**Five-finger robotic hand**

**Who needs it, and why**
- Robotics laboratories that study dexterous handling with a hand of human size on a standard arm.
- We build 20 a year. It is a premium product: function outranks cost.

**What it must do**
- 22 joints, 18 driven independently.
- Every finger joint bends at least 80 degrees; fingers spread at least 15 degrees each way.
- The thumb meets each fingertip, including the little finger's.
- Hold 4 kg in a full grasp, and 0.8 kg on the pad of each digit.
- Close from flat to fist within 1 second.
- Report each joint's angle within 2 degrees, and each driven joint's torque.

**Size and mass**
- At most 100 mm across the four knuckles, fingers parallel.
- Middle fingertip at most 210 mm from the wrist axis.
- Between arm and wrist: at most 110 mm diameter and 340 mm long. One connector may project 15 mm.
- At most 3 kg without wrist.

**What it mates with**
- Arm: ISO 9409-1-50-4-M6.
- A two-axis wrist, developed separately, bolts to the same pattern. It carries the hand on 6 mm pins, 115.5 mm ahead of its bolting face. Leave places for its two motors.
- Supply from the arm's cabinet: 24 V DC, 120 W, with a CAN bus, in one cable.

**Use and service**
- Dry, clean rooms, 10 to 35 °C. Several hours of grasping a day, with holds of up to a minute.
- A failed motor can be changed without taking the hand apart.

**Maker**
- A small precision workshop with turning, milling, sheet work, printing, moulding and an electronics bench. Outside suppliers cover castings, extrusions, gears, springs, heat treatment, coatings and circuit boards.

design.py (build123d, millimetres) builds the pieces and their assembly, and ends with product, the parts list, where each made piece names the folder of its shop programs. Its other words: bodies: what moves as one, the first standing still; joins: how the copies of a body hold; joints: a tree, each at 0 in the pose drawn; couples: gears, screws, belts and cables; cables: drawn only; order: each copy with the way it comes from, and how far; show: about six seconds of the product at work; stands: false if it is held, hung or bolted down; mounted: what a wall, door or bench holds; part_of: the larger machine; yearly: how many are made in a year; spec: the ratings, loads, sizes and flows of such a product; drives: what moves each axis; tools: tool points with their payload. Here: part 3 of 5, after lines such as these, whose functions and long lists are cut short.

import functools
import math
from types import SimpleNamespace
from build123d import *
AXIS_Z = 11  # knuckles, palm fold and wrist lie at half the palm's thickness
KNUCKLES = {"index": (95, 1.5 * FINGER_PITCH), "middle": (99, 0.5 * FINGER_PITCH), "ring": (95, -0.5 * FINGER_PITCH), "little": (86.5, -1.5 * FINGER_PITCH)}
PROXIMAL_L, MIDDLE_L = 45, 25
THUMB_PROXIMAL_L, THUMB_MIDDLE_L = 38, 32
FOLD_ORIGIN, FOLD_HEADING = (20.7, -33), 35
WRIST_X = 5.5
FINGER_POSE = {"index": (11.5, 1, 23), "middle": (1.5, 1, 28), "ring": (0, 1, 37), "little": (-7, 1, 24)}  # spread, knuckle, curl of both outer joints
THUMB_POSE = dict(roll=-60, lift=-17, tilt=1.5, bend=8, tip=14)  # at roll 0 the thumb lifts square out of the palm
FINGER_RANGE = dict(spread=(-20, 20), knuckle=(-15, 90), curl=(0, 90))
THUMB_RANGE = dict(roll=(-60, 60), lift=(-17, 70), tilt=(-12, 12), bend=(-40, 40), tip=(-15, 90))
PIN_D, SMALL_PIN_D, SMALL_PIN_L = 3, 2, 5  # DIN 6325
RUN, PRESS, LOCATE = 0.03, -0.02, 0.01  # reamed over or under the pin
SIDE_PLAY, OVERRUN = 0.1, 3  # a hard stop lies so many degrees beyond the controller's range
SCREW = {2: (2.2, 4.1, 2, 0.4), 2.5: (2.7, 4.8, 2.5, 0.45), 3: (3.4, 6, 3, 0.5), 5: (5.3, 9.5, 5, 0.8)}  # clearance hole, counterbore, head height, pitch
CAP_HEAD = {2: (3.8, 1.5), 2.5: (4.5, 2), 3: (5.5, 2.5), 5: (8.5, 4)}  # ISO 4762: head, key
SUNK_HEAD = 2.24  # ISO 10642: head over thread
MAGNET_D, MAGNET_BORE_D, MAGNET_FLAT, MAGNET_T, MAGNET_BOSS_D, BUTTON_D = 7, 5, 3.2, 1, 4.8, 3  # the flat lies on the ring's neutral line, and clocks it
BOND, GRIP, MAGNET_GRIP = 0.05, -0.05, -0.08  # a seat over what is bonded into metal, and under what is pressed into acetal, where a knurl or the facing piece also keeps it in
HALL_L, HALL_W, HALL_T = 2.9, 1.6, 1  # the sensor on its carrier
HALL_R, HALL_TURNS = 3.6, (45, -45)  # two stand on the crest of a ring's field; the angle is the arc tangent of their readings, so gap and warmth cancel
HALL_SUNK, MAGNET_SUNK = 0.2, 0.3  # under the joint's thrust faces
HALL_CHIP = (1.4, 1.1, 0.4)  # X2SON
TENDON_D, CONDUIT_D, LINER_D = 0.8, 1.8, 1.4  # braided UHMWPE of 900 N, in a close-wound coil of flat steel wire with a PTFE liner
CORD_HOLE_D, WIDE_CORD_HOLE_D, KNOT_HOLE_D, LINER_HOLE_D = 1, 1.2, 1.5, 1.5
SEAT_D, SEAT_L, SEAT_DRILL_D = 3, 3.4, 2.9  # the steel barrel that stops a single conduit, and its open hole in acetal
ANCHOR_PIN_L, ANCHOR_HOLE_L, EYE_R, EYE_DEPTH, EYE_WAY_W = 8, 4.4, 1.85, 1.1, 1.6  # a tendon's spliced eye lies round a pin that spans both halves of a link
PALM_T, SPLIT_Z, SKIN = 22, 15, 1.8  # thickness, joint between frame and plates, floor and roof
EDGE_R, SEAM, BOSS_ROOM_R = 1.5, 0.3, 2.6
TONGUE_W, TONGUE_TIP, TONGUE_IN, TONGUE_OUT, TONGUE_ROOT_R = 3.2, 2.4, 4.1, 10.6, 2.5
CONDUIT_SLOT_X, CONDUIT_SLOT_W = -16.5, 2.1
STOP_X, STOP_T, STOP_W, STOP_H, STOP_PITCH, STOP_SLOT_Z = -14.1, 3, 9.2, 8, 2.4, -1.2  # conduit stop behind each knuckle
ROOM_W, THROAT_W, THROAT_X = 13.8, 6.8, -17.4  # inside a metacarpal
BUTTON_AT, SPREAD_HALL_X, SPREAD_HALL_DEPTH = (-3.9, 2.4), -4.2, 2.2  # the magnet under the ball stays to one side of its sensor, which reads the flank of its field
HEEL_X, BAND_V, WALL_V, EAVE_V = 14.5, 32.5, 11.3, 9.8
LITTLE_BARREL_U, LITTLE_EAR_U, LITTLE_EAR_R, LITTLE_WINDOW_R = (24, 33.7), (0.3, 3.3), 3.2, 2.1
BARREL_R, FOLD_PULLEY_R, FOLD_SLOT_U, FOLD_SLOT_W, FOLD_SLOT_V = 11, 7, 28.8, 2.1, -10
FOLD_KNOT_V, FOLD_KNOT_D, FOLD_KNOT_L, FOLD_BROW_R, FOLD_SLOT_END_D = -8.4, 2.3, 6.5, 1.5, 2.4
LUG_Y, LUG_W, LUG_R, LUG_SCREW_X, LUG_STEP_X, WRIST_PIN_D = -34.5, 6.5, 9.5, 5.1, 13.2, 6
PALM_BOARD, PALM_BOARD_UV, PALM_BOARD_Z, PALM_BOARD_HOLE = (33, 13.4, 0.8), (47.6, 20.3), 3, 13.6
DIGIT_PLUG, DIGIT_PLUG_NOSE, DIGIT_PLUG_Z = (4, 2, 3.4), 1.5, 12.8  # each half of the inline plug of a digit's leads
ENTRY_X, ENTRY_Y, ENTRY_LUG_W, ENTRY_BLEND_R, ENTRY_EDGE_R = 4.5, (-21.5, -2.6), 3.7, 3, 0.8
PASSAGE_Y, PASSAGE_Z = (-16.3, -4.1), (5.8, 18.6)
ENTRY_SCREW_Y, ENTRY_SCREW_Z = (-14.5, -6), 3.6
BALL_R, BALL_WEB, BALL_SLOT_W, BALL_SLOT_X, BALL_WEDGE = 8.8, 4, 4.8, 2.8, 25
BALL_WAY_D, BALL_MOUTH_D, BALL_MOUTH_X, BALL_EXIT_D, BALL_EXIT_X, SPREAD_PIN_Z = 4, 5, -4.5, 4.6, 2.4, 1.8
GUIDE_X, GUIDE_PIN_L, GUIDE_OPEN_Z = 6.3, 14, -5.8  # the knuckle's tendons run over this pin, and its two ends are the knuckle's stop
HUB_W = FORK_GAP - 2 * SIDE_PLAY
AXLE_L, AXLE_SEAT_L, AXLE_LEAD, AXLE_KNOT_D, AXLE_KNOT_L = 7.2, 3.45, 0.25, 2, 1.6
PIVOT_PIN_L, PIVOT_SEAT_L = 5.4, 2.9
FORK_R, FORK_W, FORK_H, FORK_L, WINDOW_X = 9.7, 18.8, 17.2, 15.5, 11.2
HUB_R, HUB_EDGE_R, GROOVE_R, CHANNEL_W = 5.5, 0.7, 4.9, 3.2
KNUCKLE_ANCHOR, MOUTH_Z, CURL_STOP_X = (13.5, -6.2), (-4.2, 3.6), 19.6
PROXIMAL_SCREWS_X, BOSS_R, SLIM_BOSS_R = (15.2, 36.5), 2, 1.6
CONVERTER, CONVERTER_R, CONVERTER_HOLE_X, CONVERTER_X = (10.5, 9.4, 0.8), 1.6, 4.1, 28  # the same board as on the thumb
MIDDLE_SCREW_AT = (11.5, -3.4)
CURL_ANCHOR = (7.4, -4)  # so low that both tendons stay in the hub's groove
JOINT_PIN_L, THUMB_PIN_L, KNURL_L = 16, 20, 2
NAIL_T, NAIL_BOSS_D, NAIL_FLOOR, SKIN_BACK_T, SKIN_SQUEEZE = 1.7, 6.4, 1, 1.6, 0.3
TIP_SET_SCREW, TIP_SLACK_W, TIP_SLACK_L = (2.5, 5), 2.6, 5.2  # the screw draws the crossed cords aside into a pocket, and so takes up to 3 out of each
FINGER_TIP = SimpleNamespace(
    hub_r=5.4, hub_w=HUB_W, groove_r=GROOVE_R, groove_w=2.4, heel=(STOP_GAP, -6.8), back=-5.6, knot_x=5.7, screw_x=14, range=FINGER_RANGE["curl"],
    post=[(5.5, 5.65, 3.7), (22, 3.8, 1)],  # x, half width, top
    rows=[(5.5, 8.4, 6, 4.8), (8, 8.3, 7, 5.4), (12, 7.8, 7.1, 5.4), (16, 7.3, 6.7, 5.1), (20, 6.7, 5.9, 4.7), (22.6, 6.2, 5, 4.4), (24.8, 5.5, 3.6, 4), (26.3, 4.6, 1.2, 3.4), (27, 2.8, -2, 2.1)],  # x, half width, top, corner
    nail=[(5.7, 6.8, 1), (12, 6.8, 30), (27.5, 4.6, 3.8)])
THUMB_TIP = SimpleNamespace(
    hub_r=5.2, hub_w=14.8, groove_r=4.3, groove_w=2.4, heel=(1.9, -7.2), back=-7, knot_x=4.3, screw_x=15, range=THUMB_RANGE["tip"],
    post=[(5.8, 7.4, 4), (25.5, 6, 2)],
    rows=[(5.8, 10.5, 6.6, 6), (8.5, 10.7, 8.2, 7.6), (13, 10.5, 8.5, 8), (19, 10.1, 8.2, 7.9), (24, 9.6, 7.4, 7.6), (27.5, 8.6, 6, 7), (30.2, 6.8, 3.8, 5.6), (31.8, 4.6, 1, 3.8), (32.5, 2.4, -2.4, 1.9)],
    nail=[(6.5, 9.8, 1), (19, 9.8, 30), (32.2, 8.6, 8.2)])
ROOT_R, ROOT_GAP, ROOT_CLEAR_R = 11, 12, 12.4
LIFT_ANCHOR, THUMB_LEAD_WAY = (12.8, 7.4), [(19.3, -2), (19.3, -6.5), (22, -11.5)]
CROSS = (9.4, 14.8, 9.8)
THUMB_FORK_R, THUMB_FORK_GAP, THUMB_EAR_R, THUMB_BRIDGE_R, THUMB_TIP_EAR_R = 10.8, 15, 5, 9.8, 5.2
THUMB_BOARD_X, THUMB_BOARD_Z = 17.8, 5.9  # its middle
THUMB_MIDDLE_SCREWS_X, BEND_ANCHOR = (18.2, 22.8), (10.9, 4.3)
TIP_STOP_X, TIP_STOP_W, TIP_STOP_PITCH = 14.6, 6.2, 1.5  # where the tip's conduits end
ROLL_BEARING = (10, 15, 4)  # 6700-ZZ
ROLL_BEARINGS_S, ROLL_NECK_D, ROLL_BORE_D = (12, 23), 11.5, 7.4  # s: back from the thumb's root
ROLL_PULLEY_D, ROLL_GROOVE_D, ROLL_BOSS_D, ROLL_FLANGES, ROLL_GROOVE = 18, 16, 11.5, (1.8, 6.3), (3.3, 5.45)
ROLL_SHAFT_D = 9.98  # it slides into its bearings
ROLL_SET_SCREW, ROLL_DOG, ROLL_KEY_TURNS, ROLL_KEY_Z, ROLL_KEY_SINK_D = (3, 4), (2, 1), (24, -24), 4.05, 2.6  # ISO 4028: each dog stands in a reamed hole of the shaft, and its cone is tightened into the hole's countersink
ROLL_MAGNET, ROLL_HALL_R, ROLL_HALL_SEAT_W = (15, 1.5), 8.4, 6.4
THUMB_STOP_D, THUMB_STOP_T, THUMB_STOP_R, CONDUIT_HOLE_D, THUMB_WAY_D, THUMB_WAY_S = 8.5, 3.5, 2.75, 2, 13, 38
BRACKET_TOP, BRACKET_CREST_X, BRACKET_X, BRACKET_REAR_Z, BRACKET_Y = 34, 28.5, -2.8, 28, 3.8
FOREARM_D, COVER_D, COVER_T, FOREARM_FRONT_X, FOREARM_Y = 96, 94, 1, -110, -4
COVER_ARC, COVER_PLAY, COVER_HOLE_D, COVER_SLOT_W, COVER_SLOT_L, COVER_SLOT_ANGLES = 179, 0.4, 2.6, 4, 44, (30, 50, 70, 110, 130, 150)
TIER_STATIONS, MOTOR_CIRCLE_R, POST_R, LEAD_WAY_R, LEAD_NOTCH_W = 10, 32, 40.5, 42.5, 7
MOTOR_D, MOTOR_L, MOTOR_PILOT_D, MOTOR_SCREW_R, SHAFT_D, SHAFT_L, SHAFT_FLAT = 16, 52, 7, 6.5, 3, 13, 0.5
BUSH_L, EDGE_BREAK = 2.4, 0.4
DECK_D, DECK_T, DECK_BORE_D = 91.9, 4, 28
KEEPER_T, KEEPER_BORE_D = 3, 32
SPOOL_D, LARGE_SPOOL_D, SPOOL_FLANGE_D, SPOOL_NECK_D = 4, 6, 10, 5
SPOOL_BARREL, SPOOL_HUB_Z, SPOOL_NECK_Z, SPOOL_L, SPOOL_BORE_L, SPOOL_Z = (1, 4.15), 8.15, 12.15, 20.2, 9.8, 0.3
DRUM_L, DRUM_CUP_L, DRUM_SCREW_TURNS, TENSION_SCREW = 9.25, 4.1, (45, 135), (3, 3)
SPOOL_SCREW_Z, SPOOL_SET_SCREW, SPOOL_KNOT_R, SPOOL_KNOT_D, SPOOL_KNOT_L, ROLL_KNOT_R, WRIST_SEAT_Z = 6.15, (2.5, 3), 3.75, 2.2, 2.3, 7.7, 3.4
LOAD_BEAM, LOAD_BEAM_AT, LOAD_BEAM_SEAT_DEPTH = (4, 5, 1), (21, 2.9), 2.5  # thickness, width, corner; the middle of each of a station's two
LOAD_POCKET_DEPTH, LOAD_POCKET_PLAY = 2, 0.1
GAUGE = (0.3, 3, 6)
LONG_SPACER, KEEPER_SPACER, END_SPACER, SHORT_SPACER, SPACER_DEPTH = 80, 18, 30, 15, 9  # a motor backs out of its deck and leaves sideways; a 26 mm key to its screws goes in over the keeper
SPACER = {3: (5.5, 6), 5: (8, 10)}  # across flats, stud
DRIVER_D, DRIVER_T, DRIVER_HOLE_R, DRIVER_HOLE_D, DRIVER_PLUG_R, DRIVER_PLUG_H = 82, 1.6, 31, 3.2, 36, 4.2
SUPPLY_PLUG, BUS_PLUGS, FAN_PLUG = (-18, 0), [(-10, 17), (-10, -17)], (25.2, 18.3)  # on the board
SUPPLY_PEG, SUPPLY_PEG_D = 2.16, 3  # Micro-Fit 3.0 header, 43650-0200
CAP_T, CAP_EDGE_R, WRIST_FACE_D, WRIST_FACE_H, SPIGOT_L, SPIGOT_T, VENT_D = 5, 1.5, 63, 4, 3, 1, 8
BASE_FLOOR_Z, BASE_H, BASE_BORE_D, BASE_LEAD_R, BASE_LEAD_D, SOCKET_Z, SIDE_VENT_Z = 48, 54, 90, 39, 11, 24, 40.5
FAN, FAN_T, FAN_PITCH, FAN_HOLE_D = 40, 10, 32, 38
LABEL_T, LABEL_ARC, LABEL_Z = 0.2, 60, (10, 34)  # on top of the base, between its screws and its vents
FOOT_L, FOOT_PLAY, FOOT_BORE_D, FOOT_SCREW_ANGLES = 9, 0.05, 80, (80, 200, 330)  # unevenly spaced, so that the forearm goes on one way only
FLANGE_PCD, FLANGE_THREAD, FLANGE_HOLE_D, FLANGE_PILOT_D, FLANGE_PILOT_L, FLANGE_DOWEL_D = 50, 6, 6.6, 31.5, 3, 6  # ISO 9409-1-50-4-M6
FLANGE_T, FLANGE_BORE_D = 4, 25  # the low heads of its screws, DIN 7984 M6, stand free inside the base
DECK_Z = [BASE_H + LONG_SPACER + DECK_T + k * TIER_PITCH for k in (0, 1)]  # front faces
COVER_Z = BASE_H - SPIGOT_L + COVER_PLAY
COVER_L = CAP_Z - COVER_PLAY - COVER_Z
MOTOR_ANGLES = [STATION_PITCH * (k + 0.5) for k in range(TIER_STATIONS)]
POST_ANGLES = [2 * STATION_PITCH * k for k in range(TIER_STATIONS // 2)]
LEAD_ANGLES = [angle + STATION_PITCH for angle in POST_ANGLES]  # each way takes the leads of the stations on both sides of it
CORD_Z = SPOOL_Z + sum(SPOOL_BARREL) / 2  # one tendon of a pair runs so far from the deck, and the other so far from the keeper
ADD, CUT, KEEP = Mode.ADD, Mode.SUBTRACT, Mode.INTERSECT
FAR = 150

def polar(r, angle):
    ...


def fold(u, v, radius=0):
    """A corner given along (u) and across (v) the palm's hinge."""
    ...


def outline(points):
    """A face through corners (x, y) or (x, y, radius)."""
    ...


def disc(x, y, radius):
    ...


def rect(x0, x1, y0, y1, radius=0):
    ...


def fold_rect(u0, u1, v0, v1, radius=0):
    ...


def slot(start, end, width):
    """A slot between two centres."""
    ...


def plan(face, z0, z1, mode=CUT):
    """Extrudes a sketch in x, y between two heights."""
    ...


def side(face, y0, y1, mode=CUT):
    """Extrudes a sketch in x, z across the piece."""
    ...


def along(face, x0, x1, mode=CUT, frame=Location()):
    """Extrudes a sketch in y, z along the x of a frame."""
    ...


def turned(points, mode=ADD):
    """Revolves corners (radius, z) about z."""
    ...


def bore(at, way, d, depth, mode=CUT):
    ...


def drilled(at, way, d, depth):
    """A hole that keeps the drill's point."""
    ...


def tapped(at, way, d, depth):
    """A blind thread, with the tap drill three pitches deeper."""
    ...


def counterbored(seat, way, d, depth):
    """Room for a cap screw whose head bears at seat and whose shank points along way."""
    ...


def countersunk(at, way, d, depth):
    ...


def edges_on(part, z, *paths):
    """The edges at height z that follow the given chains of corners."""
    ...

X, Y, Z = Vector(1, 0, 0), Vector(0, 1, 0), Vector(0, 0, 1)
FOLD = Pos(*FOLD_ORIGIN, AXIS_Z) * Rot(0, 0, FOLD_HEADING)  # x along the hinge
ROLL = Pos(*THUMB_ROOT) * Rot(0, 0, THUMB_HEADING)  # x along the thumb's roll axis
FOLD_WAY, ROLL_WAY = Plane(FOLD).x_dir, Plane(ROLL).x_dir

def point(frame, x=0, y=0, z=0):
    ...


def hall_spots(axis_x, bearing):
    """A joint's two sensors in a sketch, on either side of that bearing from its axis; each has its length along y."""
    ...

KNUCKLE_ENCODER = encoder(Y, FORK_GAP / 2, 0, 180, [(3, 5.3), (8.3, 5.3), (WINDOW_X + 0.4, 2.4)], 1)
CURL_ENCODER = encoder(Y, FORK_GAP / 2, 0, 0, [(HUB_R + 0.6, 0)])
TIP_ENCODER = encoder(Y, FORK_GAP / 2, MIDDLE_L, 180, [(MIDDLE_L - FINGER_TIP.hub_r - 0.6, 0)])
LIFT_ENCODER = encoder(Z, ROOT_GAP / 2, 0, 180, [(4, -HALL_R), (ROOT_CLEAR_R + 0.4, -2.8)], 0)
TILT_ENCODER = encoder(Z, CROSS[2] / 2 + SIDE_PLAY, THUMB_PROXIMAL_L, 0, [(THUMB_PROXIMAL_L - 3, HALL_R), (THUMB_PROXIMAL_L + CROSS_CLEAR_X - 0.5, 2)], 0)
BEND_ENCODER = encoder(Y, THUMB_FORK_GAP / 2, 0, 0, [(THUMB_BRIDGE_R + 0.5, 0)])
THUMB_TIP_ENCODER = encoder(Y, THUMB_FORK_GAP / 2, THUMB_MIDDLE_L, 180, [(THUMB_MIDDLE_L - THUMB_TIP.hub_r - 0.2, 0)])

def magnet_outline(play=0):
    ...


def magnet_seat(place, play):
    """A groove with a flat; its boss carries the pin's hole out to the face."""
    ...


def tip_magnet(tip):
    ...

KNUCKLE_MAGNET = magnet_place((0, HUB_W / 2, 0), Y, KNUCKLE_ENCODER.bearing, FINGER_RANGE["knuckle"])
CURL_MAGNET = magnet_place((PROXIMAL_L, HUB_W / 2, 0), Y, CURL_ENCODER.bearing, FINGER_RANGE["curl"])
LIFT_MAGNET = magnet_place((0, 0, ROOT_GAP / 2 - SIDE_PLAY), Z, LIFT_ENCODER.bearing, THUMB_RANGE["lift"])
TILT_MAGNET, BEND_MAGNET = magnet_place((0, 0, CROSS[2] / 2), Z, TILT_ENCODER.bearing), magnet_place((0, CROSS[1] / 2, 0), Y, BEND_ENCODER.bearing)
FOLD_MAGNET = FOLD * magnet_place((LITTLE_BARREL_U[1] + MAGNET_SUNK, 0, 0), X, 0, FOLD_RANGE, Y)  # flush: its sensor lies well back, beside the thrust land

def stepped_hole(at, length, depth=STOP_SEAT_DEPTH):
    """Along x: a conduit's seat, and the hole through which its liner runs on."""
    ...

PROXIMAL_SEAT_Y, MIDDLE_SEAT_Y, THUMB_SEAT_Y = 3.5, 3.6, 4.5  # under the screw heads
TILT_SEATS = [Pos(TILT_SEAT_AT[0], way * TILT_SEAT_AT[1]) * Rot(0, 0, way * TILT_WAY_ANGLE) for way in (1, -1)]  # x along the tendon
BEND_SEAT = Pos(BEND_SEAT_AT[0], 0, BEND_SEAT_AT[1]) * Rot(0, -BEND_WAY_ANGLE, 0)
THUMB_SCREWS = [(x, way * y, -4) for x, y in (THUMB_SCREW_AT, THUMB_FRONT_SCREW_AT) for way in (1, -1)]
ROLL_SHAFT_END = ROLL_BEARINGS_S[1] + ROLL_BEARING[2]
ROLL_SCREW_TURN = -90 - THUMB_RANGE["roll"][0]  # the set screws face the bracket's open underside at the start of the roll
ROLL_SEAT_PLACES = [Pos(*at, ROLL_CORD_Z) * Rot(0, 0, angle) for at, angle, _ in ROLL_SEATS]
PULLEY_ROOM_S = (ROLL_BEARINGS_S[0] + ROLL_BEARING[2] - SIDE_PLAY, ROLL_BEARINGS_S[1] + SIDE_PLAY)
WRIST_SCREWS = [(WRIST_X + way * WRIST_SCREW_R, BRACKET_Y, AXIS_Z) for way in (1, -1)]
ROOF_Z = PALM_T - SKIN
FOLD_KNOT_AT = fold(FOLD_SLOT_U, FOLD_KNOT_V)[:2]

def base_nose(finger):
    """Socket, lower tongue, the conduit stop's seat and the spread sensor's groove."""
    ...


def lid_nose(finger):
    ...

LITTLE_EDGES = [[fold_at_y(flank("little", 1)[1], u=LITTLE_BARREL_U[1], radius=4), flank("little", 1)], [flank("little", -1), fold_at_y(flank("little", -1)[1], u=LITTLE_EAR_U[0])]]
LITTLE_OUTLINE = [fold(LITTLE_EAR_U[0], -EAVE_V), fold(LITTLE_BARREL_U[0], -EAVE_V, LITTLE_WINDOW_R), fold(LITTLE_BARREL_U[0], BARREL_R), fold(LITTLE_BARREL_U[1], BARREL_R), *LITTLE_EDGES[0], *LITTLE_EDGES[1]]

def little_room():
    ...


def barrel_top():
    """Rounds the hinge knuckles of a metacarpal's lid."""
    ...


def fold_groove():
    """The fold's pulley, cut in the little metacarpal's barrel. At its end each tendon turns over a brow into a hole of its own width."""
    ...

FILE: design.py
@functools.cache
def make_little_metacarpal():
    """Folds on a barrel and an ear; the barrel's square heel stops it when it lies flat."""
    with BuildPart() as base:
        plan(outline(LITTLE_OUTLINE), 0, SPLIT_Z, ADD)
        fillet(edges_on(base.part, 0, LITTLE_EDGES[1]), EDGE_R)
        barrel_top()
        along(rect(-EAVE_V - 1, 0, -LITTLE_EAR_R, LITTLE_EAR_R) + disc(0, 0, LITTLE_EAR_R), *LITTLE_EAR_U, ADD, FOLD)
        plan(little_room(), SKIN, SPLIT_Z)
        fold_groove()
        drilled((*FOLD_KNOT_AT, SPLIT_Z), -Z, FOLD_KNOT_D, FOLD_KNOT_L)  # one tendon's knot bears on its floor, and the other's on the lid
        base_nose("little")
        bore(point(FOLD), FOLD_WAY, PIN_D + RUN, LITTLE_BARREL_U[1])
        magnet_seat(FOLD_MAGNET, BOND)
    return base.part


@functools.cache
def make_little_lid():
    with BuildPart() as lid:
        plan(outline(LITTLE_OUTLINE), SPLIT_Z, PALM_T, ADD)
        fillet(edges_on(lid.part, PALM_T, [LITTLE_OUTLINE[3], *LITTLE_EDGES[0]], LITTLE_EDGES[1]), EDGE_R)
        with BuildPart(mode=KEEP) as rim:  # the round along the conduits' window runs out into the outer one
            plan(fold_rect(-FAR, FAR, -FAR, FAR) - fold_rect(-BARREL_R, LITTLE_BARREL_U[0] - 0.01, 0.01 - EAVE_V, 2 * BARREL_R, LITTLE_WINDOW_R), 0, PALM_T + 0.01, ADD)
            fillet(rim.faces().sort_by(Axis.Z)[-1].inner_wires()[0].edges(), EDGE_R)
        barrel_top()
        plan(little_room(), SPLIT_Z, ROOF_Z)
        fold_groove()
        lid_nose("little")
    return lid.part


def make_conduit_stop():
    """Stepped holes stop two conduits: the spread's behind the knuckle, the curl's in the proximal link. What runs on is laid into the open slot"""
    with BuildPart() as stop:
        plan(rect(-STOP_T / 2, STOP_T / 2, -STOP_W / 2, STOP_W / 2, STOP_T / 2), -TONGUE_IN, STOP_H - TONGUE_IN, ADD)
        plan(rect(-STOP_T, STOP_T, -CONDUIT_SLOT_W / 2, CONDUIT_SLOT_W / 2), STOP_SLOT_Z, STOP_H)
        for way in (1, -1):
            stepped_hole((-STOP_T / 2, way * STOP_PITCH, 0), STOP_T)
    return stop.part


def make_conduit_seat():
    """Takes one coil's thrust on a flat steel shoulder, and spreads it over the wall of its hole"""
    with BuildPart() as barrel:
        Cylinder(SEAT_D / 2, SEAT_L, rotation=(0, 0, 90))
        stepped_hole((-SEAT_D / 2, 0, 0), SEAT_D)
    return barrel.part


def make_entry_block():
    """Leads the fingers' conduits across the wrist axis, and carries the wrist's second lug."""
    with BuildPart() as block:
        plan(outline([(HEEL_X, ENTRY_Y[0]), (HEEL_X, ENTRY_Y[1]), (ENTRY_X, ENTRY_Y[1], 1), (ENTRY_X, ENTRY_Y[0] + ENTRY_LUG_W, ENTRY_BLEND_R), (WRIST_X - LUG_R - 1, ENTRY_Y[0] + ENTRY_LUG_W), (WRIST_X - LUG_R - 1, ENTRY_Y[0])]), 0, PALM_T, ADD)
        side(outline([(HEEL_X, AXIS_Z - LUG_R - 0.5), (HEEL_X, AXIS_Z + LUG_R), (WRIST_X - LUG_R, AXIS_Z + LUG_R, LUG_R), (WRIST_X - LUG_R, AXIS_Z - LUG_R - 0.5, LUG_R)]), -FAR, FAR, KEEP)
        rims = [edge for face in block.faces() if face.bounding_box().min.Y < ENTRY_Y[0] + 0.01 < face.center().Y and face.center().X < HEEL_X - 0.01 for edge in face.edges()]
        fillet([edge for edge in rims if rims.count(edge) == 1 and edge.center().X < HEEL_X - 0.01], ENTRY_EDGE_R)
        along(rect(*PASSAGE_Y, *PASSAGE_Z, 1.6), 0, HEEL_X)
        bore((WRIST_X, ENTRY_Y[0], AXIS_Z), Y, WRIST_PIN_D, ENTRY_LUG_W - 0.7)
        for y in ENTRY_SCREW_Y:
            counterbored((ENTRY_X, y, ENTRY_SCREW_Z), X, 2, HEEL_X)
    return block.part


def make_palm_board():
    length, width, thick = PALM_BOARD
    with BuildPart() as board:
        plan(rect(-length / 2, length / 2, -width / 2, width / 2, 2), 0, thick, ADD)
        for way in (1, -1):
            bore((way * PALM_BOARD_HOLE, 0, 0), Z, SCREW[2][0], thick)
    return board.part


# ---- Forearm drive

POSTS = [polar(POST_R, angle) for angle in POST_ANGLES]
DRIVER_HOLES = [polar(DRIVER_HOLE_R, POST_ANGLES[k]) for k in (0, 2, 3)]
FAN_SCREWS = [polar(FAN_PITCH / math.sqrt(2), 45 + 90 * k) for k in range(4)]
FLANGE_HOLES = [polar(FLANGE_PCD / 2, 45 + 90 * k) for k in range(4)]
SOCKET_ANGLE, SOCKET_THREAD = 90, 12
SIDE_VENTS = [angle for angle in MOTOR_ANGLES if angle != SOCKET_ANGLE]
SPIGOT_D, FOOT_D = COVER_D - 2 * COVER_T - 0.3, BASE_BORE_D - FOOT_PLAY
COVER_SCREWS_Z = [z - DECK_T / 2 - COVER_Z for z in DECK_Z]
COVER_SLOTS_Z = [z - DECK_T - MOTOR_L / 2 - COVER_Z for z in DECK_Z]


def load_beam_section(play=0):
    thick, width, corner = LOAD_BEAM
    return rect(-(thick + play) / 2, (thick + play) / 2, -(width + play) / 2, (width + play) / 2, corner + play / 2)


def tier_plate(bore_d, thickness):
    """What deck and keeper share: the posts' holes, the bushes' seats, the load beams' pockets, and open notches for the leads."""
    notches = [slot(polar(LEAD_WAY_R, angle), polar(DECK_D, angle), LEAD_NOTCH_W) for angle in LEAD_ANGLES]
    plan(disc(0, 0, DECK_D / 2) - disc(0, 0, bore_d / 2) - notches, min(0, thickness), max(0, thickness), ADD)
    for at in POSTS:
        bore((*at, 0), Z * thickness, SCREW[5][0], abs(thickness))
    for angle in MOTOR_ANGLES:
        bore((*polar(MOTOR_CIRCLE_R, angle), 0), Z * thickness, MOTOR_PILOT_D + RUN, abs(thickness))
        for way in (1, -1):
            pocket = Rot(0, 0, angle) * Pos(LOAD_BEAM_AT[0], way * LOAD_BEAM_AT[1]) * load_beam_section(LOAD_POCKET_PLAY)
            plan(pocket, *sorted((0, math.copysign(LOAD_POCKET_DEPTH, thickness))))


def make_motor_deck():
    """The gearmotors hang behind it, and the load beams stand in the pockets of its face."""
    with BuildPart() as deck:
        tier_plate(DECK_BORE_D, -DECK_T)
        for turn in (Rot(0, 0, angle) for angle in MOTOR_ANGLES):
            for way in (1, -1):
                countersunk(point(turn, MOTOR_CIRCLE_R, way * MOTOR_SCREW_R), -Z, 2, DECK_T)
        for way in (Y, -Y):
            tapped(way * DECK_D / 2 - Z * DECK_T / 2, -way, 2, 4)  # for the covers
    return deck.part


def make_conduit_keeper():
    """Carries the spools' outer bushes and the load beams' outer ends."""
    with BuildPart() as keeper:
        tier_plate(KEEPER_BORE_D, KEEPER_T)
        for turn in (Rot(0, 0, angle) for angle in MOTOR_ANGLES):
            for way in (1, -1):
                bore(point(turn, MOTOR_CIRCLE_R, way * MOTOR_SCREW_R), Z, SCREW[3][0], KEEPER_T)  # the key reaches the motor's screws
    return keeper.part


def make_load_beam():
    """Bridges deck and keeper. One conduit seats on its centre line, so its gauge reads that tendon's pull alone; a joint's torque is the difference of its two."""
    half = KEEPER_SPACER / 2 + LOAD_POCKET_DEPTH - LOAD_POCKET_PLAY / 2
    with BuildPart() as beam:
        plan(load_beam_section(), -half, half, ADD)
        stepped_hole((-LOAD_BEAM[0] / 2, 0, CORD_Z - KEEPER_SPACER / 2), LOAD_BEAM[0], LOAD_BEAM_SEAT_DEPTH)
    return beam.part


def make_shaft_bush():
    """One on each side of a spool, greased, and bonded in deck and keeper as the shaft lines them up: between them they bear the tendons' pull."""
    hole, r = (SHAFT_D + RUN) / 2, MOTOR_PILOT_D / 2
    with BuildPart() as bush:
        turned([(hole, 0), (r, 0), (r, BUSH_L - AXLE_LEAD), (r - AXLE_LEAD, BUSH_L), (hole + AXLE_LEAD, BUSH_L), (hole, BUSH_L - AXLE_LEAD)])
    return bush.part


def knot_pocket(barrel_z, z):
    """After its dead turns the tendon goes from the barrel into the hub, where its knot lies sunk."""
    bore((0, -SPOOL_KNOT_R, barrel_z), Z * (z - barrel_z), WIDE_CORD_HOLE_D, SPOOL_L)
    drilled((0, -SPOOL_FLANGE_D / 2, z), Y, SPOOL_KNOT_D, SPOOL_KNOT_L)


def spool(barrel_d):
    """Sits on the gearmotor's flat and winds one tendon of a pair; its neck carries the drum of the other."""
    rim, barrel, neck, journal, lead = SPOOL_FLANGE_D / 2, barrel_d / 2, SPOOL_NECK_D / 2, SHAFT_D / 2, AXLE_LEAD
    with BuildPart() as spool:
        turned([(0, 0), (rim, 0), (rim, SPOOL_BARREL[0]), (barrel, SPOOL_BARREL[0]), (barrel, SPOOL_BARREL[1]), (rim, SPOOL_BARREL[1]), (rim, SPOOL_HUB_Z),
                (neck, SPOOL_HUB_Z), (neck, SPOOL_NECK_Z - lead), (neck - lead, SPOOL_NECK_Z), (journal, SPOOL_NECK_Z), (journal, SPOOL_L - lead), (journal - lead, SPOOL_L), (0, SPOOL_L)])
        bore((0, 0, 0), Z, SHAFT_D + RUN, SPOOL_BORE_L)
        bore((0, 0, SPOOL_SCREW_Z), Y, SPOOL_SET_SCREW[0], SPOOL_FLANGE_D)
        knot_pocket(SPOOL_BARREL[1], SPOOL_SCREW_Z)
    return spool.part


DRUM_BARREL = [DRUM_L - z for z in reversed(SPOOL_BARREL)]
DRUM_SCREW_Z = DRUM_BARREL[0] / 2

def tension_drum(barrel_d):
    """Winds the pair's other tendon on a barrel of its own. With a key in one of its screws it is turned on the spool's neck, as far as need be, until the gauges show the pretension; then both screws lock it."""
    rim, barrel, cup, hole, lead = SPOOL_FLANGE_D / 2, barrel_d / 2, (SPOOL_NECK_D + BOND) / 2, (SHAFT_D + RUN) / 2, AXLE_LEAD
    with BuildPart() as drum:
        turned([(cup + lead, 0), (rim, 0), (rim, DRUM_BARREL[0]), (barrel, DRUM_BARREL[0]), (barrel, DRUM_BARREL[1]), (rim, DRUM_BARREL[1]), (rim, DRUM_L), (hole, DRUM_L), (hole, DRUM_CUP_L), (cup, DRUM_CUP_L), (cup, lead)])
        for turn in DRUM_SCREW_TURNS:
            bore((0, 0, DRUM_SCREW_Z), (*polar(1, turn), 0), TENSION_SCREW[0], SPOOL_FLANGE_D)
        knot_pocket(DRUM_BARREL[0], DRUM_SCREW_Z)
    return drum.part


def make_tension_drum():
    return tension_drum(SPOOL_D)


def make_large_tension_drum():
    return tension_drum(LARGE_SPOOL_D)


def make_spool():
    return spool(SPOOL_D)


def make_large_spool():
    """For the joints that have long levers or light loads: less pull on their pins, and more speed."""
    return spool(LARGE_SPOOL_D)


def make_driver_board():
    with BuildPart() as board:
        plan(disc(0, 0, DRIVER_D / 2), 0, DRIVER_T, ADD)
        for at in DRIVER_HOLES:
            bore((*at, 0), Z, DRIVER_HOLE_D, DRIVER_T)
        bore((SUPPLY_PLUG[0] - SUPPLY_PEG, SUPPLY_PLUG[1], 0), Z, SUPPLY_PEG_D, DRIVER_T)
    return board.part


def make_arm_flange():
    """The tool side of ISO 9409-1-50-4-M6. It is bolted to the arm first; three radial screws then hold the forearm on its spigot."""
    r, foot, inner, pilot, hole = FOREARM_D / 2, FOOT_D / 2, FOOT_BORE_D / 2, FLANGE_PILOT_D / 2, FLANGE_BORE_D / 2
    back = -FLANGE_T - FLANGE_PILOT_L
    with BuildPart() as flange:
        turned([(hole, back), (pilot - EDGE_BREAK, back), (pilot, back + EDGE_BREAK), (pilot, -FLANGE_T), (r - EDGE_BREAK, -FLANGE_T), (r, EDGE_BREAK - FLANGE_T), (r, 0), (foot, 0),
                (foot, FOOT_L - EDGE_BREAK), (foot - EDGE_BREAK, FOOT_L), (inner, FOOT_L), (inner, 0), (hole, 0)])
        for at in FLANGE_HOLES:
            bore((*at, 0), -Z, FLANGE_HOLE_D, FLANGE_T)
        bore((FLANGE_PCD / 2, 0, 0), -Z, FLANGE_DOWEL_D, FLANGE_T)
        for angle in FOOT_SCREW_ANGLES:
            bore((*polar(foot, angle), FOOT_L / 2), (*polar(-1, angle), 0), 3, foot - inner + 1)
    return flange.part


def make_forearm_base():
    """A cup, open to the arm: the driver boards lie in it, clear of conduits and of the load, and the posts and the fan stand on its floor."""
    r, inner, hole, floor = FOREARM_D / 2, BASE_BORE_D / 2, FAN_HOLE_D / 2, BASE_H - BASE_FLOOR_Z
    with BuildPart() as base:
        turned([(inner + EDGE_BREAK, 0), (r, 0), (r, BASE_H - SPIGOT_L), (SPIGOT_D / 2, BASE_H - SPIGOT_L), (SPIGOT_D / 2, BASE_H), (hole, BASE_H), (hole, BASE_FLOOR_Z), (inner, BASE_FLOOR_Z), (inner, EDGE_BREAK)])
        for holes, d in ((POSTS, SCREW[5][0]), ([*DRIVER_HOLES, *FAN_SCREWS], 3), ([polar(BASE_LEAD_R, angle) for angle in LEAD_ANGLES], BASE_LEAD_D)):
            for at in holes:
                bore((*at, BASE_H), -Z, d, floor)
        for angle in FOOT_SCREW_ANGLES:
            countersunk((*polar(r, angle), FOOT_L / 2), (*polar(-1, angle), 0), 3, r - inner + 1)
        bore((0, 0, SOCKET_Z), (*polar(1, SOCKET_ANGLE), 0), SOCKET_THREAD, FOREARM_D)
        for angle in SIDE_VENTS:
            bore((0, 0, SIDE_VENT_Z), (*polar(1, angle), 0), VENT_D, FOREARM_D)
    return base.part


def make_forearm_cap():
    """The wrist is bolted to its face, which is the robot side of ISO 9409-1-50-4-M6; the conduits pass through the pilot's bore."""
    r, mouth, face, top = FOREARM_D / 2, FLANGE_PILOT_D / 2, WRIST_FACE_D / 2, CAP_T + WRIST_FACE_H
    with BuildPart() as cap:
        turned([(mouth, 0, CAP_EDGE_R), (SPIGOT_D / 2 - SPIGOT_T, 0), (SPIGOT_D / 2 - SPIGOT_T, -SPIGOT_L), (SPIGOT_D / 2, -SPIGOT_L), (SPIGOT_D / 2, 0), (r, 0), (r, CAP_T, CAP_EDGE_R),
                (face, CAP_T), (face, top - EDGE_BREAK), (face - EDGE_BREAK, top), (mouth + EDGE_BREAK, top), (mouth, top - EDGE_BREAK)])
        for at in POSTS:
            countersunk((*at, CAP_T), -Z, 5, CAP_T)
        for angle in LEAD_ANGLES:
            bore((*polar(BASE_LEAD_R, angle), 0), Z, VENT_D, CAP_T)
        for at in FLANGE_HOLES:
            bore((*at, 0), Z, FLANGE_THREAD, top)
        bore((FLANGE_PCD / 2, 0, 0), Z, FLANGE_DOWEL_D + LOCATE, top)
    return cap.part


def make_forearm_cover():
    """One of two half shells: two screws free it, and motors, spools and tension drums lie open."""
    r = COVER_D / 2
    with BuildPart() as cover:
        revolve(Rot(0, 0, 90 - COVER_ARC / 2) * (Plane.XZ * rect(r - COVER_T, r, 0, COVER_L)), Axis.Z, COVER_ARC)
        for z in COVER_SCREWS_Z:
            bore((0, 0, z), Y, COVER_HOLE_D, FOREARM_D)
        for z in COVER_SLOTS_Z:
            for angle in COVER_SLOT_ANGLES:
                along(slot((0, z - COVER_SLOT_L / 2), (0, z + COVER_SLOT_L / 2), COVER_SLOT_W), r / 2, FOREARM_D, frame=Rot(0, 0, angle))
    return cover.part


# ---- Bought parts


@functools.cache
def make_cap_screw(d, length):
    """ISO 4762"""
    head, key = CAP_HEAD[d]
    with BuildPart() as screw:
        turned([(0, -length), (0.38 * d, -length), (d / 2, 0.12 * d - length), (d / 2, 0), (head / 2, 0), (head / 2, 0.9 * d), (head / 2 - 0.08 * d, d), (0, d)])
        plan(outline([polar(key / math.sqrt(3), 60 * k) for k in range(6)]), 0.45 * d, d)
    return screw.part


@functools.cache
def make_sunk_screw(d, length):
    """ISO 10642"""
    head = SUNK_HEAD * d / 2
    with BuildPart() as screw:
        turned([(0, -length), (0.4 * d, -length), (d / 2, 0.1 * d - length), (d / 2, d / 2 - head), (head, 0), (0, 0)])
        plan(outline([polar(0.38 * d, 60 * k) for k in range(6)]), -0.44 * d, 0)
    return screw.part


@functools.cache
def make_set_screw(d, length):
    """ISO 4026"""
    with BuildPart() as screw:
        turned([(0, -length), (0.38 * d, -length), (d / 2, 0.12 * d - length), (d / 2, 0), (0, 0)])
        plan(outline([polar(0.26 * d, 60 * k) for k in range(6)]), -0.58 * d, 0)
    return screw.part


def make_dog_screw():
    """ISO 4028"""
    (d, length), (dog_d, dog_l) = ROLL_SET_SCREW, ROLL_DOG
    with BuildPart() as screw:
        turned([(0, -length), (dog_d / 2, -length), (dog_d / 2, dog_l - length), (d / 2, dog_l - length + (d - dog_d) / 2), (d / 2, 0), (0, 0)])
        plan(outline([polar(0.26 * d, 60 * k) for k in range(6)]), -0.4 * d, 0)
    return screw.part


@functools.cache
def make_dowel(d, length):
    """ISO 2338, DIN 6325"""
    with BuildPart() as pin:
        Cylinder(d / 2, length, align=(Align.CENTER, Align.CENTER, Align.MIN))
        chamfer(pin.edges().filter_by(GeomType.CIRCLE), d / 10)
    return pin.part


@functools.cache
def make_ring(outer, inner, length):
    """A magnet, or one ring of a bearing."""
    with BuildPart() as ring:
        bore((0, 0, 0), Z, outer, length, ADD)
        if inner:
            bore((0, 0, 0), Z, inner, length)
    return ring.part


def make_ring_magnet():
    with BuildPart() as magnet:
        plan(magnet_outline() - disc(0, 0, MAGNET_BORE_D / 2), 0, MAGNET_T, ADD)
    return magnet.part


def make_hall_sensor():
    """The chip faces the magnet, at z = 0; its three wires are soldered to the carrier beside it."""
    length, width, height = HALL_CHIP
    with BuildPart() as sensor:
        plan(rect(-HALL_L / 2, HALL_L / 2, -HALL_W / 2, HALL_W / 2), height, HALL_T, ADD)
        plan(rect(-length / 2, length / 2, -width / 2, width / 2), 0, height, ADD)
    return sensor.part


def make_strain_gauge():
    """With its solder tabs and its coat."""
    thick, width, length = GAUGE
    with BuildPart() as gauge:
        along(rect(-width / 2, width / 2, -length / 2, length / 2), 0, thick, ADD)
    return gauge.part


def plug_nose(play):
    """One corner is cut off, as a key."""
    y, z = DIGIT_PLUG[1] / 2 - 0.4 + play, DIGIT_PLUG[2] / 2 - 0.4 + play
    return outline([(-y, -z), (y, -z), (y, z - 0.5), (y - 0.5, z), (-y, z)])


def plug_body(x0, x1):
    along(rect(-DIGIT_PLUG[1] / 2, DIGIT_PLUG[1] / 2, -DIGIT_PLUG[2] / 2, DIGIT_PLUG[2] / 2), x0, x1, ADD)


def make_digit_socket():
    with BuildPart() as socket:
        plug_body(-DIGIT_PLUG[0], 0)
        along(plug_nose(0.02), -DIGIT_PLUG_NOSE - 0.1, 0)
    return socket.part


def make_digit_plug():
    with BuildPart() as plug:
        plug_body(0, DIGIT_PLUG[0])
        along(plug_nose(0), -DIGIT_PLUG_NOSE, 0, ADD)
    return plug.part


def make_fan():
    with BuildPart() as fan:
        plan(rect(-FAN / 2, FAN / 2, -FAN / 2, FAN / 2, 3) - disc(0, 0, FAN_HOLE_D / 2), 0, FAN_T, ADD)
        plan(disc(0, 0, FAN / 4), 1, FAN_T, ADD)
        for turn in (0, 90):
            plan(Rot(0, 0, turn) * rect(-FAN / 2, FAN / 2, -1.2, 1.2), FAN_T - 1.5, FAN_T, ADD)
        for at in FAN_SCREWS:
            bore((*at, 0), Z, SCREW[3][0], FAN_T)
    return fan.part


def make_warning_label():
    """Forbids anyone to reach or stand under the load."""
    r = FOREARM_D / 2
    with BuildPart() as label:
        revolve(Rot(0, 0, 180 - LABEL_ARC / 2) * (Plane.XZ * rect(r, r + LABEL_T, *LABEL_Z)), Axis.Z, LABEL_ARC)
    return label.part


SHAFT_SEAT = 4  # how far the output shaft is drawn inside the gearhead


def make_gearmotor():
    """Mounting face at z = 0."""
    r = MOTOR_D / 2
    with BuildPart() as motor:
        turned([(0, -MOTOR_L), (r - 1, -MOTOR_L), (r, 1 - MOTOR_L), (r, -26), (r - 0.4, -26), (r - 0.4, -25), (r, -25), (r, 0), (MOTOR_PILOT_D / 2, 0), (MOTOR_PILOT_D / 2, 1.5), (0, 1.5)])
        bore((0, 0, -SHAFT_SEAT), Z, SHAFT_D + 0.04, 2 * SHAFT_SEAT)
        for way in (1, -1):
            bore((0, way * MOTOR_SCREW_R, 0), -Z, 2, 3.5)
    return motor.part


def make_gearmotor_shaft():
    with BuildPart() as shaft:
        bore((0, 0, 0.05 - SHAFT_SEAT), Z, SHAFT_D, SHAFT_L + SHAFT_SEAT, ADD)
        plan(rect(-SHAFT_D, SHAFT_D, SHAFT_D / 2 - SHAFT_FLAT, SHAFT_D), SHAFT_L - 6, FAR)
    return shaft.part


@functools.cache
def make_spacer(d, length, stud):
    """Hexagon spacer: tapped at z = 0, with a stud or a second tapped hole at its other end."""
    flats, stud_l = SPACER[d]
    with BuildPart() as spacer:
        plan(outline([polar(flats / math.sqrt(3), 30 + 60 * k) for k in range(6)]), 0, length, ADD)
        bore((0, 0, 0), Z, d, SPACER_DEPTH)
        if stud:
            bore((0, 0, length), Z, d, stud_l, ADD)
        else:
            bore((0, 0, length), -Z, d, SPACER_DEPTH)
    return spacer.part


SOCKET_THREAD_L = 6


def make_supply_socket():
    with BuildPart() as socket:
        bore((0, 0, 0), -Z, SOCKET_THREAD, SOCKET_THREAD_L, ADD)
        plan(outline([polar(14 / math.sqrt(3), 60 * k) for k in range(6)]), 0, 3, ADD)
        bore((0, 0, 3), Z, SOCKET_THREAD, 9, ADD)
        bore((0, 0, 12), -Z, 9.6, 7)
        for k in range(8):
            bore((*polar(3, 45 * k), 5), Z, 1, 5, ADD)
    return socket.part


def make_lead_plug():
    with BuildPart() as plug:
        plan(rect(0, 7, -2.1, 2.1), 0, 2.6, ADD)
        plan(rect(2, 7, -0.4, 0.4), 2.6, 3.2, ADD)
    return plug.part


@functools.cache
def make_tie(width, height):
    """A cable tie drawn round a bundle that runs along x."""
    with BuildPart() as tie:
        along(rect(-width / 2 - 0.9, width / 2 + 0.9, -height / 2 - 0.9, height / 2 + 0.9, 2.4), -1.25, 1.25, ADD)
        along(rect(width / 2, width / 2 + 4, height / 2 - 3.4, height / 2 + 0.6, 0.6), -2.2, 2.2, ADD)
        along(rect(-width / 2, width / 2, -height / 2, height / 2, 1.5), -3, 3)
    return tie.part


# ---- Where everything sits, what holds it, and the order it goes together in

COPIES, JOINS, JOINTS, COUPLES, TOOLS, CABLES = {}, [], [], [], [], []
HOME = Location()


def listed(vector):
    return [round(v, 3) for v in vector]


def heading(frame, way):
    return listed(point(frame, *way) - point(frame))


def seat(frame, at, way, across=None):
    """A place on a frame, with z along way."""
    return frame * Plane(origin=tuple(at), x_dir=across, z_dir=way).location


def put(piece, body, place=HOME, join=None, to=None):
    """Enters one copy, and the join that holds it."""
    COPIES.setdefault(piece, []).append((body, place))
    name = f"{piece}-{len(COPIES[piece])}"
    JOINS.extend([name, other, join] for other in ([to] if isinstance(to, str) else to or []))
    return name


def step(copies, frame=HOME, way=None, travel=25):
    return {"put": [copies] if isinstance(copies, str) else list(copies), **({"from": heading(frame, way), "travel": travel} if way else {})}


def group(name, *steps):
    return {"group": name, "steps": list(steps)}


def hinge(name, on, moves, frame, axis, limits=None, pose=0):
    JOINTS.append({"name": name, "type": "hinge", "on": on, "moves": moves, "at": listed(point(frame)), "axis": heading(frame, axis), **({"range": [v - pose for v in limits]} if limits else {})})


def screws(kind, body, frame, seats, way):
    """Screws whose shanks point along way, and the step that drives them."""
    return step([put(kind, body, seat(frame, at, -way)) for at in seats], frame, -way, 25)


def in_face(pair, x, across, depth):
    """A corner of an encoder's sketch, so deep in its fork."""
    return Vector(x, 0, 0) + (Y if pair.way.Z else Z) * across + pair.way * (pair.face + depth)


def sensors(body, frame, fork, *pairs):
    """The step that presses these encoders' sensors into their fork."""
    spots = [(pair, Plane(spot)) for pair in pairs for spot in hall_spots(pair.axis_x, pair.bearing)]
    places = [seat(frame, in_face(pair, spot.origin.X, spot.origin.Y, HALL_SUNK), pair.way, in_face(pair, spot.y_dir.X, spot.y_dir.Y, -pair.face)) for pair, spot in spots]
    return step([put("Hall sensor", body, place, "press", fork) for place in places], frame, -pairs[0].way)


def tip_steps(name, body, frame, tip, pieces):
    """Core, magnet, rubber tip and nail."""
    core = put(pieces[0], body, frame)
    magnet = put("Ring magnet", body, frame * tip_magnet(tip), "press", core)
    skin, plate = put(pieces[1], body, frame), put(pieces[2], body, frame)
    TOOLS.append({"on": skin, "at": listed(point(frame, tip.post[1][0], 0, 4)), "payload_kg": 0.8})  # a fifth of the 4 kg grasp
    adjuster = [screws("Set screw M2.5x5", body, frame, [(tip.knot_x, TIP_SET_SCREW[1], 0)], -Y)] if tip is FINGER_TIP else []
    return group(name, step(core), step(magnet, frame, Y), *adjuster, step(skin, frame, X, 30), step(plate, frame, -Z),
                 screws("Screw M2x6", body, frame, [(tip.screw_x, 0, tip.back + SKIN_BACK_T - NAIL_FLOOR)], Z))


def trunnions(piece, body, frame, hub, axis, inner_end, join="press"):
    """Two pins that stand out of a ball or cross on one axis."""
    return [step(put(piece, body, seat(frame, way * inner_end, way), join, hub), frame, way) for way in (axis, -axis)]


def anchors(body, frame, spots, way, halves):
    """The pins for a link's tendon eyes; they also line up its halves."""
    return step([put("Anchor pin", body, seat(frame, Vector(at) - way * ANCHOR_PIN_L / 2, way), "press", halves) for at in spots], frame, -way)


FRAMES, LEVERS, GEARMOTORS = {}, {}, {}  # the links' frames; each driven joint's lever arm, and its motor
KNUCKLE_LEVER, LIFT_LEVER, BEND_LEVER = 7.9, 11.3, 9  # means over the range
LEAST_KNUCKLE_LEVER = 6.7  # the extensor's, at 45 degrees; the pair's joint length keeps within 0.75


def finger_steps(name):
    spread, bend, curl = FINGER_POSE[name]
    carrier = "little metacarpal" if name == "little" else "palm"
    knuckle, proximal, middle, distal = (f"{name} {link}" for link in ("knuckle", "proximal", "middle", "distal"))
    N = Pos(*KNUCKLES[name], AXIS_Z)
    B = N * Rot(0, 0, spread)
    P = B * Rot(0, -bend, 0)
    M = P * Pos(PROXIMAL_L, 0, 0) * Rot(0, -curl, 0)
    D = M * Pos(MIDDLE_L, 0, 0) * Rot(0, -curl, 0)
    FRAMES[name] = [(carrier, N), (knuckle, B), (proximal, P), (middle, M), (distal, D)]
    hinge(f"{name} spread", carrier, knuckle, B, Z, FINGER_RANGE["spread"], spread)
    hinge(f"{name} knuckle", knuckle, proximal, P, -Y, FINGER_RANGE["knuckle"], bend)
    hinge(f"{name} curl", proximal, middle, M, -Y, FINGER_RANGE["curl"], curl)
    hinge(f"{name} tip", middle, distal, D, -Y, FINGER_RANGE["curl"], curl)

    ball = put("Knuckle ball", knuckle, B)
    ball_group = group(f"{name} ball", step(ball), step(put("Ring magnet", knuckle, B * KNUCKLE_MAGNET, "glue", ball), B, Y),
                       step(put("Button magnet", knuckle, seat(B, (*BUTTON_AT, -BALL_WEB), Z), "glue", ball), B, -Z),
                       step(put("Guide pin", knuckle, seat(B, (GUIDE_X, -GUIDE_PIN_L / 2, 0), Y), "press", ball), B, -Y),
                       *trunnions("Stub axle", knuckle, B, ball, Y, HUB_W / 2 - AXLE_SEAT_L), *trunnions("Spread pin", knuckle, B, ball, Z, SPREAD_PIN_Z, "glue"))
    near, far = put("Proximal sensor half", proximal, P), put("Proximal plain half", proximal, P)
    proximal_steps = [
        step(near), sensors(proximal, P, near, KNUCKLE_ENCODER),
        step(put("Converter board", proximal, P * Pos(CONVERTER_X, 0, -CONVERTER[2] / 2)), P, -Y), step(put("Conduit stop", proximal, P * Pos(CURL_STOP_X, 0, 0) * Rot(90, 0, 0)), P, -Y),
        step(put("Ring magnet", proximal, P * CURL_MAGNET, "press", near), P, Y),
        anchors(proximal, P, [(KNUCKLE_ANCHOR[0], 0, KNUCKLE_ANCHOR[1])], Y, [near, far]), ball_group, step(f"@{name} ball", P, -Y, 30), step(far, P, -Y),
        screws("Screw M2x8", proximal, P, [(x, PROXIMAL_SEAT_Y, 0) for x in PROXIMAL_SCREWS_X], -Y)]
    halves = [put("Middle sensor half", middle, M), put("Middle plain half", middle, M)]
    pad = [step(put("Pad", middle, M, "press", halves), M, X)] if name in ("index", "middle") else []
    middle_group = group(f"{name} middle link", step(halves[0]), sensors(middle, M, halves[0], CURL_ENCODER, TIP_ENCODER), anchors(middle, M, [(CURL_ANCHOR[0], 0, CURL_ANCHOR[1])], Y, halves), step(halves[1], M, -Y),
                         screws("Screw M2x8", middle, M, [(MIDDLE_SCREW_AT[0], -MIDDLE_SEAT_Y, MIDDLE_SCREW_AT[1])], Y), *pad)
    pins = [put("Joint pin", middle, seat(M, (x, -JOINT_PIN_L / 2, 0), Y), "press", halves) for x in (0, MIDDLE_L)]
    tip_group = tip_steps(f"{name} fingertip", distal, D, FINGER_TIP, ("Distal core", "Fingertip", "Fingernail"))
    COUPLES.append({"follows": f"{name} tip", "drive": f"{name} curl", "ratio": 1, "cable": True})  # two crossed cords on equal grooves
    LEVERS.update({f"{name} spread": FORK_R, f"{name} knuckle": KNUCKLE_LEVER, f"{name} curl": GROOVE_R + TENDON_D / 2})
    return group(f"{name} finger", *proximal_steps, middle_group, step(f"@{name} middle link", M, X, 30), step(pins[0], M, -Y), tip_group, step(f"@{name} fingertip", D, X, 30), step(pins[1], M, -Y))


THUMB_STOP = seat(HOME, (THUMB_STOP_T - ROLL_SHAFT_END, 0, 0), -X, -Y)  # in the roll hub


def thumb_steps():
    hub, proximal, cross, middle, distal = (f"thumb {link}" for link in ("hub", "proximal", "cross", "middle", "distal"))
    H = ROLL * Rot(90 + THUMB_POSE["roll"], 0, 0)
    P = H * Rot(0, 0, THUMB_POSE["lift"])
    C = P * Pos(THUMB_PROXIMAL_L, 0, 0) * Rot(0, 0, THUMB_POSE["tilt"])
    M = C * Rot(0, -THUMB_POSE["bend"], 0)
    D = M * Pos(THUMB_MIDDLE_L, 0, 0) * Rot(0, -THUMB_POSE["tip"], 0)
    FRAMES["thumb"] = [("palm", ROLL), (hub, H), (proximal, P), (cross, C), (middle, M), (distal, D)]
    for (on, _), (moves, frame), joint, axis in zip(FRAMES["thumb"], FRAMES["thumb"][1:], THUMB_POSE, (X, Z, Z, -Y, -Y)):
        hinge(f"thumb {joint}", on, moves, frame, axis, THUMB_RANGE[joint], THUMB_POSE[joint])

    head = put("Roll hub", hub, H)
    hub_group = group("roll hub", step(head), step(put("Thumb conduit stop", hub, H * THUMB_STOP, "glue", head), H, -X), step(put("Ring magnet", hub, H * LIFT_MAGNET, "glue", head), H, Z),
                      *trunnions("Pivot pin", hub, H, head, Z, ROOT_GAP / 2 - SIDE_PLAY - PIVOT_SEAT_L))
    block = put("Thumb cross", cross, C)
    magnets = [step(put("Ring magnet", cross, C * place, "glue", block), C, way) for way, place in ((Y, BEND_MAGNET), (Z, TILT_MAGNET))]
    cross_group = group("cross", step(block), *magnets, *trunnions("Stub axle", cross, C, block, Y, CROSS[1] / 2 - AXLE_SEAT_L), *trunnions("Pivot pin", cross, C, block, Z, CROSS[2] / 2 - PIVOT_SEAT_L))
    upper, lower = put("Thumb upper half", proximal, P), put("Thumb lower half", proximal, P)
    bend_seats = [step(put("Conduit seat", proximal, place, "press", half), place, -Z, 12) for place, half in ((P * BEND_SEAT, upper), (P * Rot(180, 0, 0) * BEND_SEAT, lower))]
    tilt_seats = step([put("Conduit seat", proximal, P * place, "press", [upper, lower]) for place in TILT_SEATS], P, -Z)
    halves = [put("Thumb sensor half", middle, M), put("Thumb plain half", middle, M)]
    tip_stop = put("Tip conduit stop", middle, M * Pos(TIP_STOP_X, 0, 0) * Rot(90, 0, 0))
    board = put("Converter board", middle, seat(M, (THUMB_BOARD_X, 0, THUMB_BOARD_Z + CONVERTER[2] / 2), -Z, X))
    tip_group = tip_steps("thumb's tip", distal, D, THUMB_TIP, ("Thumb core", "Thumb tip", "Thumbnail"))
    thumb = group("thumb", step(upper), sensors(proximal, P, upper, LIFT_ENCODER, TILT_ENCODER), bend_seats[0], tilt_seats,
                  anchors(proximal, P, [(LIFT_ANCHOR[0], way * LIFT_ANCHOR[1], 0) for way in (1, -1)], Z, [upper, lower]),
                  hub_group, step("@roll hub", P, -Z, 30), cross_group, step("@cross", P, -Z, 30), group("thumb's lower half", step(lower), bend_seats[1]), step("@thumb's lower half", P, -Z),
                  screws("Screw M2x8", proximal, P, THUMB_SCREWS, Z),
                  group("thumb's sensor half", step(halves[0]), sensors(middle, M, halves[0], BEND_ENCODER, THUMB_TIP_ENCODER), step([board, tip_stop], M, -Y),
                        anchors(middle, M, [(BEND_ANCHOR[0], 0, way * BEND_ANCHOR[1]) for way in (1, -1)], Y, halves)),
                  step("@thumb's sensor half", M, Y, 30), step(halves[1], M, -Y, 30), screws("Screw M2x10", middle, M, [(x, -THUMB_SEAT_Y, 0) for x in THUMB_MIDDLE_SCREWS_X], Y),
                  tip_group, step("@thumb's tip", D, X, 30), step(put("Thumb pin", middle, seat(M, (THUMB_MIDDLE_L, -THUMB_PIN_L / 2, 0), Y), "press", halves), M, -Y, 30))

    bracket = put("Thumb bracket", "palm")
    bearings = [[put("Roll bearing outer ring", "palm", seat(ROLL, (-s, 0, 0), -X), "glue", bracket), put("Roll bearing inner ring", hub, seat(ROLL, (-s, 0, 0), -X), "glue", head)] for s in ROLL_BEARINGS_S]
    roll_sensors = [put("Hall sensor", "palm", seat(ROLL * Rot(turn, 0, 0), (-PULLEY_ROOM_S[0], 0, -ROLL_HALL_R), X, Y), "glue", bracket) for turn in HALL_TURNS]
    R = seat(H * Rot(ROLL_SCREW_TURN, 0, 0), (-ROLL_BEARINGS_S[0] - ROLL_BEARING[2], 0, 0), -X, -Z)
    pulley, key_top = put("Roll pulley", hub, R), (ROLL_SHAFT_D - ROLL_KEY_SINK_D + ROLL_DOG[0]) / 2 - ROLL_DOG[1] + ROLL_SET_SCREW[1]
    pulley_group = group("roll pulley", step(pulley), step(put("Roll magnet", hub, R * Pos(0, 0, ROLL_FLANGES[0] - ROLL_MAGNET[1]), "glue", pulley), ROLL, X))
    LEVERS.update({"thumb roll": (ROLL_GROOVE_D + TENDON_D) / 2, "thumb lift": LIFT_LEVER, "thumb tilt": THUMB_FORK_R, "thumb bend": BEND_LEVER, "thumb tip": THUMB_TIP.groove_r + TENDON_D / 2})
    return group("thumb and bracket", step(bracket), step(bearings[1], ROLL, X, 40), pulley_group, step("@roll pulley", HOME, -Z, 35), step(roll_sensors, HOME, -Z),
                 step([put("Conduit seat", "palm", place, "glue", bracket) for place in ROLL_SEAT_PLACES], HOME, -Z),
                 step(bearings[0], ROLL, X, 30), thumb, step("@thumb", ROLL, X, 45), *[screws("Dog screw", hub, R * Rot(0, 0, turn), [(key_top, 0, ROLL_KEY_Z)], -X) for turn in ROLL_KEY_TURNS],
                 step(put("Wrist pulley", "palm", seat(HOME, (WRIST_X, BRACKET_Y, AXIS_Z), -Y, X)), HOME, -Y),
                 screws("Screw M2.5x8", "palm", HOME, [(x, y - WRIST_SEAT_Z, z) for x, y, z in WRIST_SCREWS], Y))


DIGIT_PLUG_Y = (ROOM_W - DIGIT_PLUG[1]) / 2
DIGIT_PLUGS = {  # against a wall under each lid, with the digit's half toward +x
    **{name: Pos(KNUCKLES[name][0] + x, KNUCKLES[name][1] + way * DIGIT_PLUG_Y, DIGIT_PLUG_Z) for name, x, way in (("index", -24.5, -1), ("middle", -24.5, 1), ("ring", -24.5, -1), ("little", -34, -1))},
    "thumb": Pos(*fold(46, BAND_V - SKIN - DIGIT_PLUG[1] / 2)[:2], DIGIT_PLUG_Z) * Rot(0, 0, FOLD_HEADING)}
